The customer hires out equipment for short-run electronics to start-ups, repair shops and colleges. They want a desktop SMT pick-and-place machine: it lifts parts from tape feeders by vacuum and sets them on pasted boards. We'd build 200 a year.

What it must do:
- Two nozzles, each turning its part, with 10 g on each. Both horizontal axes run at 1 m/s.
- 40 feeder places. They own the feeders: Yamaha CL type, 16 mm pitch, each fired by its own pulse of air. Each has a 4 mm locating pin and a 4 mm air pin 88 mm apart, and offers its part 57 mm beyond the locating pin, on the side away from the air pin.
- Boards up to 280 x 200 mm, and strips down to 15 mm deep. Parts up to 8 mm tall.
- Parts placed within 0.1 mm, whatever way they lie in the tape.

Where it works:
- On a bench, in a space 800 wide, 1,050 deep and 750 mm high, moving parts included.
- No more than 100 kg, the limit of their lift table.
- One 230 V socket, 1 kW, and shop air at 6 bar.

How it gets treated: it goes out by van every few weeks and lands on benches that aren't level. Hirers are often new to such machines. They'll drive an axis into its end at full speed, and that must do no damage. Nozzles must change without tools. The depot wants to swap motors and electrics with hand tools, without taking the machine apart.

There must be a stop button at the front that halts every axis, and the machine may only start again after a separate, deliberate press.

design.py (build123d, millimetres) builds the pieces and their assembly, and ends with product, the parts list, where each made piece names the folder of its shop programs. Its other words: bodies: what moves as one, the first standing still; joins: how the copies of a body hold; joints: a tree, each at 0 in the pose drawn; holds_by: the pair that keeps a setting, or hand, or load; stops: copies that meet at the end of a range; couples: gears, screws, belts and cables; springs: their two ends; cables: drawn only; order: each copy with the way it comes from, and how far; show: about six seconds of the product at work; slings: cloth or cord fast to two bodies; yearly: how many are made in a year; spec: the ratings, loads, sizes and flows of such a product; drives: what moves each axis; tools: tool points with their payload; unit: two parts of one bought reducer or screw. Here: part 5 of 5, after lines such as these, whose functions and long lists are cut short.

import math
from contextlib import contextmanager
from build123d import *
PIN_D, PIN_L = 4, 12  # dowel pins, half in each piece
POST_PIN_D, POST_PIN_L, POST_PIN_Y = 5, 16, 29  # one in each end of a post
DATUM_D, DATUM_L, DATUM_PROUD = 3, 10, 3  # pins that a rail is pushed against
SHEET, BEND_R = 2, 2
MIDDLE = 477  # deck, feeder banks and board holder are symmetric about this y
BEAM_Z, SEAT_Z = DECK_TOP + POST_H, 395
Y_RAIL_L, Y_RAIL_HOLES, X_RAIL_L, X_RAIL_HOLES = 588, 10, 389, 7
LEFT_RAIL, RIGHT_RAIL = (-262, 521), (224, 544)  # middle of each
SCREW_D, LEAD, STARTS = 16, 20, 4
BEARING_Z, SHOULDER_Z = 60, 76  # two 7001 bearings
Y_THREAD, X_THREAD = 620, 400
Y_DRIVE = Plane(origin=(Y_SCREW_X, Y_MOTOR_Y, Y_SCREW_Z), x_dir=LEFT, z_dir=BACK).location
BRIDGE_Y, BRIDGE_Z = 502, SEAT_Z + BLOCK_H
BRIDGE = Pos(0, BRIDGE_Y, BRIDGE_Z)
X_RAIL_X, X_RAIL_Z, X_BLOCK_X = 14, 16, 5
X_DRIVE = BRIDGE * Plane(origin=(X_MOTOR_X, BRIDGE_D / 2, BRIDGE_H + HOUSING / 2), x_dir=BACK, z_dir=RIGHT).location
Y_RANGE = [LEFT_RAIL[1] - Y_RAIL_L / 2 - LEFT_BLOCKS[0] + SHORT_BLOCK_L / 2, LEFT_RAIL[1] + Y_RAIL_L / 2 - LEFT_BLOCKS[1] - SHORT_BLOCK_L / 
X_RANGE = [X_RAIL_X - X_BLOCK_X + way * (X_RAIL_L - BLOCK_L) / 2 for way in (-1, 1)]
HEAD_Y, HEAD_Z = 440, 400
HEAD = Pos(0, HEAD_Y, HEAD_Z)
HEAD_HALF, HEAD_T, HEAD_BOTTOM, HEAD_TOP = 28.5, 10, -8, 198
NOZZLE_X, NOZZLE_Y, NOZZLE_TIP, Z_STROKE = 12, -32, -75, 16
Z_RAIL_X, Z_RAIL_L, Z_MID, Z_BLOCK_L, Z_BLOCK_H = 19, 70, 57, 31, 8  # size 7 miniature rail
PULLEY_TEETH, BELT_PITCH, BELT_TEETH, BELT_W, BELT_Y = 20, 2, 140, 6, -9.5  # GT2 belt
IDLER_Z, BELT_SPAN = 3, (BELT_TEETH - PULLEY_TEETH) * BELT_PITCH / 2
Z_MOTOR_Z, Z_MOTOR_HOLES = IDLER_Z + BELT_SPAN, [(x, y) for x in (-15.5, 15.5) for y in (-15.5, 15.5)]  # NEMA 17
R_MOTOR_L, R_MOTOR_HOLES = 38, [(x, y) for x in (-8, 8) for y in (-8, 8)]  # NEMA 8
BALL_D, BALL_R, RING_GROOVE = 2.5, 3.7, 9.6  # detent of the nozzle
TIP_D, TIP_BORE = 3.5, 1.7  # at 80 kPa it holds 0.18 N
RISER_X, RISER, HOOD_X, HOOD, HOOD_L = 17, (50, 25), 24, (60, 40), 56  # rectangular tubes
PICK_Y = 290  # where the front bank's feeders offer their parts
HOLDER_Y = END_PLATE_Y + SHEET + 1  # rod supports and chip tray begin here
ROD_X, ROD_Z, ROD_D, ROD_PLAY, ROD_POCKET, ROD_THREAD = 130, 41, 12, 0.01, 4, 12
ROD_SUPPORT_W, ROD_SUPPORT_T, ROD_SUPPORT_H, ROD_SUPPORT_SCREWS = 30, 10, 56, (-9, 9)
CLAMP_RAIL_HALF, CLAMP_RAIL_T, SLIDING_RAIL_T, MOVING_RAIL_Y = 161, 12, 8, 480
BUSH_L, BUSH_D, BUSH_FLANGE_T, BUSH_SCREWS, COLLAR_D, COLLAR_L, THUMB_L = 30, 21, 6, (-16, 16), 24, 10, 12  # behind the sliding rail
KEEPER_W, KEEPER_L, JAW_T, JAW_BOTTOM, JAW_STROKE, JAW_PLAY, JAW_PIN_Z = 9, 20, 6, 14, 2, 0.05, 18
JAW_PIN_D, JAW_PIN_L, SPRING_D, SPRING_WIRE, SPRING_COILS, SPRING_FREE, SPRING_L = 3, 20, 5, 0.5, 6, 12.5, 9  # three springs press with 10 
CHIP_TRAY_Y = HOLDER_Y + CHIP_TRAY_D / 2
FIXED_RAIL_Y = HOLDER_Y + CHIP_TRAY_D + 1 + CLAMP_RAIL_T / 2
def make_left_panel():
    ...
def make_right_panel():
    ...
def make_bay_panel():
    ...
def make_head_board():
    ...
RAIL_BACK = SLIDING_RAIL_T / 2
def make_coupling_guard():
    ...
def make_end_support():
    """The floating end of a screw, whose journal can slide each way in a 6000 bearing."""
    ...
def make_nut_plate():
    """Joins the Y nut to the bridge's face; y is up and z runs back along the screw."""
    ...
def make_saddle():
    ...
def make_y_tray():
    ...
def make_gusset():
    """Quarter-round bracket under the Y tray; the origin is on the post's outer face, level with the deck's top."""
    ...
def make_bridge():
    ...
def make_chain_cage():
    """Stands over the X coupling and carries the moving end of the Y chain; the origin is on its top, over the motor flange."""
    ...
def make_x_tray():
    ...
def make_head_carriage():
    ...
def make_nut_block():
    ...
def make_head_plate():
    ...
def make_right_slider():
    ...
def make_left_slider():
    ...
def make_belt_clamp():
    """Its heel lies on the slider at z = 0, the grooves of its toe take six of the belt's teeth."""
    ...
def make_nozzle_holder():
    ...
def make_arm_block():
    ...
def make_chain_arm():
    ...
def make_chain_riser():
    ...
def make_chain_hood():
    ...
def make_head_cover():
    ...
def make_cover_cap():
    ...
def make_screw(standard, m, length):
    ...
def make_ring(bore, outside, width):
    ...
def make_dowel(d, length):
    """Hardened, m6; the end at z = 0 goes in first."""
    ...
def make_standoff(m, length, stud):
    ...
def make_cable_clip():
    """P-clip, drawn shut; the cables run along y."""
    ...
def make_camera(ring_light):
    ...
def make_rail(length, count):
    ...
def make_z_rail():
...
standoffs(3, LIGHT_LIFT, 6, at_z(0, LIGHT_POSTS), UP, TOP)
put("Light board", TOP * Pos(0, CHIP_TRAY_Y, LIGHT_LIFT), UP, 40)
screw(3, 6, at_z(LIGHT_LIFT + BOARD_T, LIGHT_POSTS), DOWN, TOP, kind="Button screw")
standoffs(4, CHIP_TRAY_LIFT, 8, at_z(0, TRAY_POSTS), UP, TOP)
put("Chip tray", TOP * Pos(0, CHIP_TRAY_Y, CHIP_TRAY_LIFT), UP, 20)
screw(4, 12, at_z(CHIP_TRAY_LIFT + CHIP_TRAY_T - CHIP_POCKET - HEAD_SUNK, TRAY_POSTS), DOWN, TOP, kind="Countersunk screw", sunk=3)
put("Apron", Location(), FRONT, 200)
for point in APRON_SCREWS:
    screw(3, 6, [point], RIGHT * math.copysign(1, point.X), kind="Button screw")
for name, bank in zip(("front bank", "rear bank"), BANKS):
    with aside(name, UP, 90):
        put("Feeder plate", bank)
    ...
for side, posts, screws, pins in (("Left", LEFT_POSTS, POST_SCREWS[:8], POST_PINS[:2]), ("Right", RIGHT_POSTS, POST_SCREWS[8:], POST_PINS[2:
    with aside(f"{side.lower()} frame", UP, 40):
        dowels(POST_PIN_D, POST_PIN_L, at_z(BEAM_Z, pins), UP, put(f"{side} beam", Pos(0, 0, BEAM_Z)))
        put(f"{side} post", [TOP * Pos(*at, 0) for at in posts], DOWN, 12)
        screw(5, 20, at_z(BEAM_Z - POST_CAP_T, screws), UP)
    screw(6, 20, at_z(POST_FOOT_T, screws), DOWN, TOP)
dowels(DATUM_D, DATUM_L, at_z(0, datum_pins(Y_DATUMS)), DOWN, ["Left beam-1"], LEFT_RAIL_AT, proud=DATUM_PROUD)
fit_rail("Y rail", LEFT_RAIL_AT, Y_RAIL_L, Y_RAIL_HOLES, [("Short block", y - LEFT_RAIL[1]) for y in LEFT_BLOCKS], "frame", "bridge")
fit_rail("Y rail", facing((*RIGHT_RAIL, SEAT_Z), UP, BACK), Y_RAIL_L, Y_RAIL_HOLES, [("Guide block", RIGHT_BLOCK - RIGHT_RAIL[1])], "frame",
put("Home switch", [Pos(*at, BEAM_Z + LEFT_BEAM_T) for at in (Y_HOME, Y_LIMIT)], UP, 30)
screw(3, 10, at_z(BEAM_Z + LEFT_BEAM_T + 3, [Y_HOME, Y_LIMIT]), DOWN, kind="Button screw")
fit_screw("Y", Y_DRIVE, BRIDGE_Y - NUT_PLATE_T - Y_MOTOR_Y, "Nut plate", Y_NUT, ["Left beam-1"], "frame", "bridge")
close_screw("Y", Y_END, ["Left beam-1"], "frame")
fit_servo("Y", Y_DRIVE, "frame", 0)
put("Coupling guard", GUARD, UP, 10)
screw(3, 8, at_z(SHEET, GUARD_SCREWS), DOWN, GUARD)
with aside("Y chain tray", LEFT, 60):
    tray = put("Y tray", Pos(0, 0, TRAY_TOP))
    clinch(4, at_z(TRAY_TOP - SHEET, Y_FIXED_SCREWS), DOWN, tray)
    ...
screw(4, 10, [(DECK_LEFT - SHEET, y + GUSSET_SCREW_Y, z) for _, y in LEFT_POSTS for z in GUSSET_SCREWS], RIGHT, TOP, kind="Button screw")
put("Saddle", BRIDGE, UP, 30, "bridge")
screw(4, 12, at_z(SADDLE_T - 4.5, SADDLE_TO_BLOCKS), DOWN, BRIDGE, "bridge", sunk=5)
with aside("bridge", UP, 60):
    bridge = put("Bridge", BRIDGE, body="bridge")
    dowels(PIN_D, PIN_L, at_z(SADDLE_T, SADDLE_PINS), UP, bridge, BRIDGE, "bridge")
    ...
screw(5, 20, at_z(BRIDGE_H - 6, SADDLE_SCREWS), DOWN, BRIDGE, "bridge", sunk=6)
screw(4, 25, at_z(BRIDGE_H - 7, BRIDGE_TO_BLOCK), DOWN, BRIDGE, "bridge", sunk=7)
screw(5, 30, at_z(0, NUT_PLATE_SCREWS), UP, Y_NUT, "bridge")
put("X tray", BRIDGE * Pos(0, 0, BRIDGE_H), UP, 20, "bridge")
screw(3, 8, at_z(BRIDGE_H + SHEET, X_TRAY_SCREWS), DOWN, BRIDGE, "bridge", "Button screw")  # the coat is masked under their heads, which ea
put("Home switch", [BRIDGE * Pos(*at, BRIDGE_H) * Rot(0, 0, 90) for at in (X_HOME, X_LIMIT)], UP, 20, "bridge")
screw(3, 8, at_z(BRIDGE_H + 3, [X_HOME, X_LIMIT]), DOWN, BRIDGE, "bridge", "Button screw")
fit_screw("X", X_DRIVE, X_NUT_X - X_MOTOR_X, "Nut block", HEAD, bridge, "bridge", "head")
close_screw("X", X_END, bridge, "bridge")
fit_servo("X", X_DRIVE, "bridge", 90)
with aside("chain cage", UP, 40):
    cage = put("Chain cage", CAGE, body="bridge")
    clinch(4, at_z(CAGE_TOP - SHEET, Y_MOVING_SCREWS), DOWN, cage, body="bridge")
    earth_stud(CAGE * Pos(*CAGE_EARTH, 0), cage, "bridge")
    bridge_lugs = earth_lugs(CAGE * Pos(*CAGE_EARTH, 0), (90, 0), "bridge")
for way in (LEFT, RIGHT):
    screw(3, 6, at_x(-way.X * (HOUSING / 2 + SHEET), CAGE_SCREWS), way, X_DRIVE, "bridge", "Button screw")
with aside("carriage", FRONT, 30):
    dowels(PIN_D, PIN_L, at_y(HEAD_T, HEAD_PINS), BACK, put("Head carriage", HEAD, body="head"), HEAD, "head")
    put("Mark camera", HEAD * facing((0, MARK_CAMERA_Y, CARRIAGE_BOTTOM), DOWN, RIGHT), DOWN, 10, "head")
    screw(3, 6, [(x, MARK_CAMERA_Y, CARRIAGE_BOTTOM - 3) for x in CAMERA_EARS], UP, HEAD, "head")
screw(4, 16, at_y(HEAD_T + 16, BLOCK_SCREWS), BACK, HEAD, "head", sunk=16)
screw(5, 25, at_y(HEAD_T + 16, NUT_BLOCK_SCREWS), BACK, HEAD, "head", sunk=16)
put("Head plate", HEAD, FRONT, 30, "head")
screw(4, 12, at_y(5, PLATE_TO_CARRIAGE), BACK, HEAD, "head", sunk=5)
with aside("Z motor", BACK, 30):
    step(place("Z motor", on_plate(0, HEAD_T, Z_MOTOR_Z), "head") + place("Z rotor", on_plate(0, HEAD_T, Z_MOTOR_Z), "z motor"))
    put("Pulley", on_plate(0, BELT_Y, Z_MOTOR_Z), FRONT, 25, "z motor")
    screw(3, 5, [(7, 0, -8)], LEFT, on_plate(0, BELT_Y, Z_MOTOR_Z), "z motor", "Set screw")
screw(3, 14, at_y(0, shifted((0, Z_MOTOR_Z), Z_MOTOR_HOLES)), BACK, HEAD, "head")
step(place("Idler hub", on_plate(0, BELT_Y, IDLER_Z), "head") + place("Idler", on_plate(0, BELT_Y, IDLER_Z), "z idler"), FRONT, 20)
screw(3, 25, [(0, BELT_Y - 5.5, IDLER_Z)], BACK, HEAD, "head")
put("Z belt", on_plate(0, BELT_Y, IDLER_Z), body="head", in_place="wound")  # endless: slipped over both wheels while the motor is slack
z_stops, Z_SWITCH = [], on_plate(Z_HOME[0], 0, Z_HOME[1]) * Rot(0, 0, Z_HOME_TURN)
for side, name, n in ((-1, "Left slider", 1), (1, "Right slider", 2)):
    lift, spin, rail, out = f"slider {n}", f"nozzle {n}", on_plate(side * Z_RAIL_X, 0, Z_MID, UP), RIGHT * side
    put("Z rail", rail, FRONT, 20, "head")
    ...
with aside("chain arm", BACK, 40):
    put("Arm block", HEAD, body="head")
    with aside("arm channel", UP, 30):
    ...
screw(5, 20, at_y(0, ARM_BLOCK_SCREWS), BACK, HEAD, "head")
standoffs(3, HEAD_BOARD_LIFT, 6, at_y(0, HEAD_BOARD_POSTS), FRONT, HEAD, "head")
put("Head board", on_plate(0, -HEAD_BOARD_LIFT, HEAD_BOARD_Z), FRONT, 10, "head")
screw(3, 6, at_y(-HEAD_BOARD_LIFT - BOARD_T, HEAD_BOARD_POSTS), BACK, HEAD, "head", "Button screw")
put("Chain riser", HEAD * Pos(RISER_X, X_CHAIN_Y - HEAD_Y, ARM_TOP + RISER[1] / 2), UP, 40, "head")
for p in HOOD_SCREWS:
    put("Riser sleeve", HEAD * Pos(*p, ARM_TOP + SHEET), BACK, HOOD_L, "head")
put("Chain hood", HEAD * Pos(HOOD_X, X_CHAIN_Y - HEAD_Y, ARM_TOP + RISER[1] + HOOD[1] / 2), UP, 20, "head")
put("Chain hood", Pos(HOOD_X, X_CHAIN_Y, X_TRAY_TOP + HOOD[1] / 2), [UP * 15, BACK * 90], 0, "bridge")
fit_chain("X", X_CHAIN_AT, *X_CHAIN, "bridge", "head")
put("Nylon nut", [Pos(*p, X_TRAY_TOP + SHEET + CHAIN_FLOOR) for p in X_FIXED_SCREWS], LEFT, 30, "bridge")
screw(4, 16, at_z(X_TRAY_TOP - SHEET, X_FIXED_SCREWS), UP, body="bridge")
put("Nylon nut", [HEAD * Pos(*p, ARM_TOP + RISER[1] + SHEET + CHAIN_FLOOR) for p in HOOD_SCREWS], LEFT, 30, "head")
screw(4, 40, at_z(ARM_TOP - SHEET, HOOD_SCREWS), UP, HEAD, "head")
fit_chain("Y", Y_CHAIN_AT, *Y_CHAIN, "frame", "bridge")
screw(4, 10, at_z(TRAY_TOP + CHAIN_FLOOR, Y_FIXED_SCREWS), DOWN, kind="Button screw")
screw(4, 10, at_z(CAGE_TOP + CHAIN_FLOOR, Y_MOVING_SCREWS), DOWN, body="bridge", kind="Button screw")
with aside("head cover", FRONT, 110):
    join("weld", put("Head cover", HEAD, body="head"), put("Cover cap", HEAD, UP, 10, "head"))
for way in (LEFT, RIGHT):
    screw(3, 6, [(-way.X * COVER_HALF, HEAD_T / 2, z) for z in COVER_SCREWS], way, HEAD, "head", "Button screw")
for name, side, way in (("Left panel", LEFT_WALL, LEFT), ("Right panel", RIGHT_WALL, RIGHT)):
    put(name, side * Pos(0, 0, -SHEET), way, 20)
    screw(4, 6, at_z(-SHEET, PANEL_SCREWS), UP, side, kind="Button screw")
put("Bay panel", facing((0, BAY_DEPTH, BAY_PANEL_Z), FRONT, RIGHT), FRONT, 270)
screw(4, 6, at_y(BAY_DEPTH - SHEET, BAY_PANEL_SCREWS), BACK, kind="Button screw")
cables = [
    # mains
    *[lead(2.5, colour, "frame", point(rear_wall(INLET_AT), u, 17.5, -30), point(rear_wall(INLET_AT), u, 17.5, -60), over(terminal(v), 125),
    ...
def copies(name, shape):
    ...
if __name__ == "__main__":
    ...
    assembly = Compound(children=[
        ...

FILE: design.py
        *copies("Nut plate", make_nut_plate()),  # Nut plate
        *copies("Lock nut", make_lock_nut()),  # Lock nut
        *copies("Coupling", make_coupling()),  # Coupling
        *copies("End support", make_end_support()),  # End support
        *copies("Floating inner ring", make_ring(10, 15.1, 8)),  # Floating inner ring
        *copies("Floating outer ring", make_ring(15.2, 26, 8)),  # Floating outer ring
        *copies("Circlip", make_circlip()),  # Circlip
        *copies("Servo rotor", make_servo_rotor()),  # Servo rotor
        *copies("Servo", make_servo()),  # Servo
        *copies("Encoder cap", make_encoder_cap()),  # Encoder cap
        *copies("Coupling guard", make_coupling_guard()),  # Coupling guard
        *copies("Y tray", make_y_tray()),  # Y tray
        *copies("Gusset", make_gusset()),  # Gusset
        *copies("Cable clip", make_cable_clip()),  # Cable clip
        *copies("Saddle", make_saddle()),  # Saddle
        *copies("Bridge", make_bridge()),  # Bridge
        *copies("X rail", make_rail(X_RAIL_L, X_RAIL_HOLES)),  # X rail
        *copies("X tray", make_x_tray()),  # X tray
        *copies("X ball screw", make_ball_screw(X_THREAD)),  # X ball screw
        *copies("X ball nut", make_ball_nut()),  # X ball nut
        *copies("Nut block", make_nut_block()),  # Nut block
        *copies("Chain cage", make_chain_cage()),  # Chain cage
        *copies("Head carriage", make_head_carriage()),  # Head carriage
        *copies("Mark camera", make_camera(True)),  # Mark camera
        *copies("Head plate", make_head_plate()),  # Head plate
        *copies("Z motor", make_stepper(42.3, 40, 22, 2, Z_MOTOR_HOLES, 3)),  # Z motor
        *copies("Z rotor", make_stepper_rotor(42.3, 40, 24, 0, 0)),  # Z rotor
        *copies("Pulley", make_pulley(7)),  # Pulley
        *copies("Idler hub", make_idler_hub()),  # Idler hub
        *copies("Idler", make_pulley(0)),  # Idler
        *copies("Z belt", make_belt()),  # Z belt
        *copies("Z rail", make_z_rail()),  # Z rail
        *copies("Z block", make_z_block()),  # Z block
        *copies("Left slider", make_left_slider()),  # Left slider
        *copies("Belt clamp", make_belt_clamp()),  # Belt clamp
        *copies("R motor", make_stepper(20, R_MOTOR_L, 14.95, 1.5, R_MOTOR_HOLES, 2)),  # R motor
        *copies("R rotor", make_stepper_rotor(20, R_MOTOR_L, 15, 7, 3)),  # R rotor
        *copies("Swivel", make_swivel()),  # Swivel
        *copies("Nozzle holder", make_nozzle_holder()),  # Nozzle holder
        *copies("Nozzle", make_nozzle()),  # Nozzle
        *copies("Detent ball", make_ball()),  # Detent ball
        *copies("Detent ring", make_o_ring(RING_GROOVE, 1.4)),  # Detent ring
        *copies("Right slider", make_right_slider()),  # Right slider
        *copies("Arm block", make_arm_block()),  # Arm block
        *copies("Chain arm", make_chain_arm()),  # Chain arm
        *copies("Ejector", make_ejector()),  # Ejector
        *copies("Head board", make_head_board()),  # Head board
        *copies("Chain riser", make_chain_riser()),  # Chain riser
        *copies("Riser sleeve", make_ring(4.3, 8, RISER[1] - 2 * SHEET)),  # Riser sleeve
        *copies("Chain hood", make_chain_hood()),  # Chain hood
        *copies("Chain end", make_chain_end()),  # Chain end
        *copies("X chain", make_chain(*X_CHAIN)),  # X chain
        *copies("Y chain", make_chain(*Y_CHAIN, shelves=True)),  # Y chain
        *copies("Head cover", make_head_cover()),  # Head cover
        *copies("Cover cap", make_cover_cap()),  # Cover cap
        *copies("Left panel", make_left_panel()),  # Left panel
        *copies("Right panel", make_right_panel()),  # Right panel
        *copies("Bay panel", make_bay_panel()),  # Bay panel
        *copies("Button screw M3x4", make_screw("ISO7380", 3, 4)),  # Button screw M3x4
        *copies("Button screw M3x6", make_screw("ISO7380", 3, 6)),  # Button screw M3x6
        *copies("Button screw M3x8", make_screw("ISO7380", 3, 8)),  # Button screw M3x8
        *copies("Button screw M3x10", make_screw("ISO7380", 3, 10)),  # Button screw M3x10
        *copies("Button screw M4x6", make_screw("ISO7380", 4, 6)),  # Button screw M4x6
        *copies("Button screw M4x8", make_screw("ISO7380", 4, 8)),  # Button screw M4x8
        *copies("Button screw M4x10", make_screw("ISO7380", 4, 10)),  # Button screw M4x10
        *copies("Cap screw M2x6", make_screw("ISO4762", 2, 6)),  # Cap screw M2x6
        *copies("Cap screw M2x12", make_screw("ISO4762", 2, 12)),  # Cap screw M2x12
        *copies("Cap screw M2.5x6", make_screw("ISO4762", 2.5, 6)),  # Cap screw M2.5x6
        *copies("Cap screw M2.5x14", make_screw("ISO4762", 2.5, 14)),  # Cap screw M2.5x14
        *copies("Cap screw M2.5x16", make_screw("ISO4762", 2.5, 16)),  # Cap screw M2.5x16
        *copies("Cap screw M2.5x20", make_screw("ISO4762", 2.5, 20)),  # Cap screw M2.5x20
        *copies("Cap screw M3x6", make_screw("ISO4762", 3, 6)),  # Cap screw M3x6
        *copies("Cap screw M3x8", make_screw("ISO4762", 3, 8)),  # Cap screw M3x8
        *copies("Cap screw M3x10", make_screw("ISO4762", 3, 10)),  # Cap screw M3x10
        *copies("Cap screw M3x12", make_screw("ISO4762", 3, 12)),  # Cap screw M3x12
        *copies("Cap screw M3x14", make_screw("ISO4762", 3, 14)),  # Cap screw M3x14
        *copies("Cap screw M3x20", make_screw("ISO4762", 3, 20)),  # Cap screw M3x20
        *copies("Cap screw M3x25", make_screw("ISO4762", 3, 25)),  # Cap screw M3x25
        *copies("Cap screw M4x10", make_screw("ISO4762", 4, 10)),  # Cap screw M4x10
        *copies("Cap screw M4x12", make_screw("ISO4762", 4, 12)),  # Cap screw M4x12
        *copies("Cap screw M4x16", make_screw("ISO4762", 4, 16)),  # Cap screw M4x16
        *copies("Cap screw M4x20", make_screw("ISO4762", 4, 20)),  # Cap screw M4x20
        *copies("Cap screw M4x25", make_screw("ISO4762", 4, 25)),  # Cap screw M4x25
        *copies("Cap screw M4x35", make_screw("ISO4762", 4, 35)),  # Cap screw M4x35
        *copies("Cap screw M4x40", make_screw("ISO4762", 4, 40)),  # Cap screw M4x40
        *copies("Cap screw M5x16", make_screw("ISO4762", 5, 16)),  # Cap screw M5x16
        *copies("Cap screw M5x20", make_screw("ISO4762", 5, 20)),  # Cap screw M5x20
        *copies("Cap screw M5x25", make_screw("ISO4762", 5, 25)),  # Cap screw M5x25
        *copies("Cap screw M5x30", make_screw("ISO4762", 5, 30)),  # Cap screw M5x30
        *copies("Cap screw M6x16", make_screw("ISO4762", 6, 16)),  # Cap screw M6x16
        *copies("Cap screw M6x20", make_screw("ISO4762", 6, 20)),  # Cap screw M6x20
        *copies("Cap screw M8x20", make_screw("ISO4762", 8, 20)),  # Cap screw M8x20
        *copies("Countersunk screw M3x8", make_screw("ISO10642", 3, 8)),  # Countersunk screw M3x8
        *copies("Countersunk screw M4x12", make_screw("ISO10642", 4, 12)),  # Countersunk screw M4x12
        *copies("Countersunk screw M4x16", make_screw("ISO10642", 4, 16)),  # Countersunk screw M4x16
        *copies("Dowel pin 3x10", make_dowel(DATUM_D, DATUM_L)),  # Dowel pin 3x10
        *copies("Dowel pin 3x20", make_dowel(JAW_PIN_D, JAW_PIN_L)),  # Dowel pin 3x20
        *copies("Dowel pin 4x12", make_dowel(PIN_D, PIN_L)),  # Dowel pin 4x12
        *copies("Dowel pin 5x16", make_dowel(POST_PIN_D, POST_PIN_L)),  # Dowel pin 5x16
        *copies("Set screw M3x3", make_screw("ISO4026", 3, 3)),  # Set screw M3x3
        *copies("Set screw M3x5", make_screw("ISO4026", 3, 5)),  # Set screw M3x5
        *copies("Set screw M4x4", make_screw("ISO4026", 4, 4)),  # Set screw M4x4
        *copies("Set screw M6x5", make_screw("ISO4026", 6, 5)),  # Set screw M6x5
        *copies("Set screw M6x12", make_screw("ISO4026", 6, 12)),  # Set screw M6x12
        *copies("Standoff M3x40", make_standoff(3, 40, 6)),  # Standoff M3x40
        *copies("Standoff M3x50", make_standoff(3, 50, 6)),  # Standoff M3x50
        *copies("Standoff M4x10", make_standoff(4, 10, 0)),  # Standoff M4x10
        *copies("Standoff M4x60", make_standoff(4, 60, 8)),  # Standoff M4x60
    ])

PER_DEGREE = PULLEY_TEETH * BELT_PITCH / 360
SERVO_FORCE = 2 * math.pi * 0.9 / (LEAD / 1000)  # N for each N m
over_y = lambda y: y - HEAD_Y - NOZZLE_Y  # the Y joint's value with the nozzles there
spot = lambda frame, *point: list((frame * Pos(*point)).position)

product = {
    "name": "Desktop SMT pick-and-place machine, two nozzles, 40 feeder places",
    "yearly": 200,
    "pieces": pieces,

    "bodies": bodies,
    "joins": joins,
    "joints": [
        {"name": "y", "type": "slide", "on": "frame", "moves": "bridge", "at": [LEFT_RAIL[0], BRIDGE_Y, SEAT_Z], "axis": [0, 1, 0], "range": Y_RANGE},
        {"name": "y screw", "type": "hinge", "on": "frame", "moves": "y screw", "at": spot(Y_DRIVE, 0, 0, BEARING_Z + 8), "axis": [0, 1, 0]},
        {"name": "x", "type": "slide", "on": "bridge", "moves": "head", "at": spot(BRIDGE, X_BLOCK_X, 0, X_RAIL_Z), "axis": [1, 0, 0], "range": X_RANGE},
        {"name": "x screw", "type": "hinge", "on": "bridge", "moves": "x screw", "at": spot(X_DRIVE, 0, 0, BEARING_Z + 8), "axis": [1, 0, 0]},
        {"name": "z1", "type": "slide", "on": "head", "moves": "slider 1", "at": spot(HEAD, -Z_RAIL_X, 0, Z_MID), "axis": [0, 0, 1], "range": [-Z_STROKE, Z_STROKE]},
        {"name": "z2", "type": "slide", "on": "head", "moves": "slider 2", "at": spot(HEAD, Z_RAIL_X, 0, Z_MID), "axis": [0, 0, 1], "range": [-Z_STROKE, Z_STROKE]},
        {"name": "z motor", "type": "hinge", "on": "head", "moves": "z motor", "at": spot(HEAD, 0, HEAD_T + 20, Z_MOTOR_Z), "axis": [0, 1, 0]},
        {"name": "z idler", "type": "hinge", "on": "head", "moves": "z idler", "at": spot(HEAD, 0, BELT_Y, IDLER_Z), "axis": [0, 1, 0]},
        {"name": "r1", "type": "hinge", "on": "slider 1", "moves": "nozzle 1", "at": spot(HEAD, -NOZZLE_X, NOZZLE_Y, 30), "axis": [0, 0, 1], "range": [-180, 180]},
        {"name": "r2", "type": "hinge", "on": "slider 2", "moves": "nozzle 2", "at": spot(HEAD, NOZZLE_X, NOZZLE_Y, 30), "axis": [0, 0, 1], "range": [-180, 180]},
        {"name": "board width", "type": "slide", "on": "frame", "moves": "board rail", "at": spot(TOP, 0, MOVING_RAIL_Y, ROD_Z), "axis": [0, 1, 0],
         "range": [FIXED_RAIL_Y + CLAMP_RAIL_T / 2 + RAIL_BACK - MOVING_RAIL_Y, 2 * MIDDLE - HOLDER_Y - ROD_SUPPORT_T - COLLAR_L - BUSH_L - RAIL_BACK - MOVING_RAIL_Y],
         "holds_by": ["Thumb screw-1", "Guide rod-1"]},
        {"name": "board clamp", "type": "slide", "on": "board rail", "moves": "board jaw", "at": spot(SLIDING_RAIL, 0, RAIL_BACK, JAW_PIN_Z), "axis": [0, 1, 0], "range": [0, JAW_STROKE]},
    ],
    "stops": [
        {"joint": "y", "at": Y_RANGE[0], "between": ["Short block-1", "Buffer-1"]}, {"joint": "y", "at": Y_RANGE[1], "between": ["Short block-2", "Buffer-2"]},
        {"joint": "x", "at": X_RANGE[0], "between": ["Guide block-2", "Buffer-5"]}, {"joint": "x", "at": X_RANGE[1], "between": ["Guide block-2", "Buffer-6"]},
        {"joint": "z1", "at": -Z_STROKE, "between": ["Z block-1", z_stops[0]]}, {"joint": "z1", "at": Z_STROKE, "between": ["Z block-1", z_stops[1]]},
        {"joint": "z2", "at": -Z_STROKE, "between": ["Z block-2", z_stops[2]]}, {"joint": "z2", "at": Z_STROKE, "between": ["Z block-2", z_stops[3]]},
        {"joint": "board clamp", "at": 0, "between": ["Board jaw-1", "Sliding rail-1"]}, {"joint": "board clamp", "at": JAW_STROKE, "between": ["Board jaw-1", "Spring keeper-2"]},
    ],
    "springs": [{"copy": name, "from": ["board jaw", spot(at, 0, 0, 0)], "to": ["board rail", spot(at, 0, 0, SPRING_L)]} for name, at in zip(jaw_springs, JAW_SPRINGS)],
    "couples": [
        {"follows": "y screw", "drive": "y", "ratio": -360 / LEAD, "between": ["Y ball screw-1", "Y ball nut-1"], "unit": True},
        {"follows": "x screw", "drive": "x", "ratio": -360 / LEAD, "between": ["X ball screw-1", "X ball nut-1"], "unit": True},
        # each slider is clamped to one strand of the belt: one goes down as the other goes up
        {"follows": "z motor", "drive": "z1", "ratio": 1 / PER_DEGREE, "between": ["Pulley-1", "Belt clamp-1"], "belt": "Z belt-1"},
        {"follows": "z2", "drive": "z motor", "ratio": -PER_DEGREE, "between": ["Belt clamp-2", "Pulley-1"], "belt": "Z belt-1"},
        {"follows": "z idler", "drive": "z motor", "between": ["Idler-1", "Pulley-1"], "belt": "Z belt-1"},
    ],
    "drives": [
        {"joint": "y", "by": ["Servo-1", "Servo rotor-1"], "rated": round(1.27 * SERVO_FORCE), "peak": round(3.8 * SERVO_FORCE), "speed": 1000},
        {"joint": "x", "by": ["Servo-2", "Servo rotor-2"], "rated": round(1.27 * SERVO_FORCE), "peak": round(3.8 * SERVO_FORCE), "speed": 1000},
        {"joint": "z1", "by": ["Z motor-1", "Z rotor-1"], "rated": 30, "peak": 45, "speed": 400},  # 0.3 N m at 1.2 A; it drives z2 too
        {"joint": "r1", "by": ["R motor-1", "R rotor-1"], "rated": 0.02, "peak": 0.03, "speed": 1800},
        {"joint": "r2", "by": ["R motor-2", "R rotor-2"], "rated": 0.02, "peak": 0.03, "speed": 1800},
    ],
    "tools": [{"on": f"Nozzle-{n}", "at": spot(HEAD, side * NOZZLE_X, NOZZLE_Y, NOZZLE_TIP), "payload_kg": 0.01} for n, side in ((1, -1), (2, 1))],
    "slings": [["Y chain-1", "frame", "bridge"], ["X chain-1", "bridge", "head"]],  # each is a cable chain whose loop rolls half as far as its axis and stays clear of it
    "cables": cables,
    "order": order,
    "show": [
        {"move": {"x": 108, "y": over_y(2 * MIDDLE - PICK_Y)}, "seconds": 0.6}, {"move": {"z1": 14}, "seconds": 0.25}, {"move": {"z1": 0}, "seconds": 0.25},
        {"move": {"x": -124, "y": over_y(PICK_Y)}, "seconds": 0.9}, {"move": {"z1": -14}, "seconds": 0.25}, {"move": {"z1": 0}, "seconds": 0.25},
        {"move": {"x": 0, "y": over_y(CHIP_TRAY_Y)}, "seconds": 0.5}, {"move": {"r1": 180, "r2": -90}, "seconds": 0.5},
        {"move": {"x": -60, "y": 45}, "seconds": 0.5}, {"move": {"z1": -13}, "seconds": 0.25}, {"move": {"z1": 0}, "seconds": 0.25},
        {"move": {"x": 60, "y": 10}, "seconds": 0.4}, {"move": {"z1": 13}, "seconds": 0.25}, {"move": {"z1": 0}, "seconds": 0.25},
        {"move": {"x": 0, "y": 0, "r1": 0, "r2": 0}, "seconds": 0.5},
    ],
    "spec": {"grams": 80000,
             "size": [688, 861, 637], "volts": 230, "watts": 1000,
             "flows": [{"of": "air", "bar": 0.8, "in": spot(HEAD, side * NOZZLE_X, NOZZLE_Y, NOZZLE_TIP + 1), "out": spot(HEAD, side * NOZZLE_X, NOZZLE_Y, 66), "bore": TIP_BORE - 0.1}
                       for side in (-1, 1)]},  # vacuum, from each nozzle's tip through its motor's shaft
}
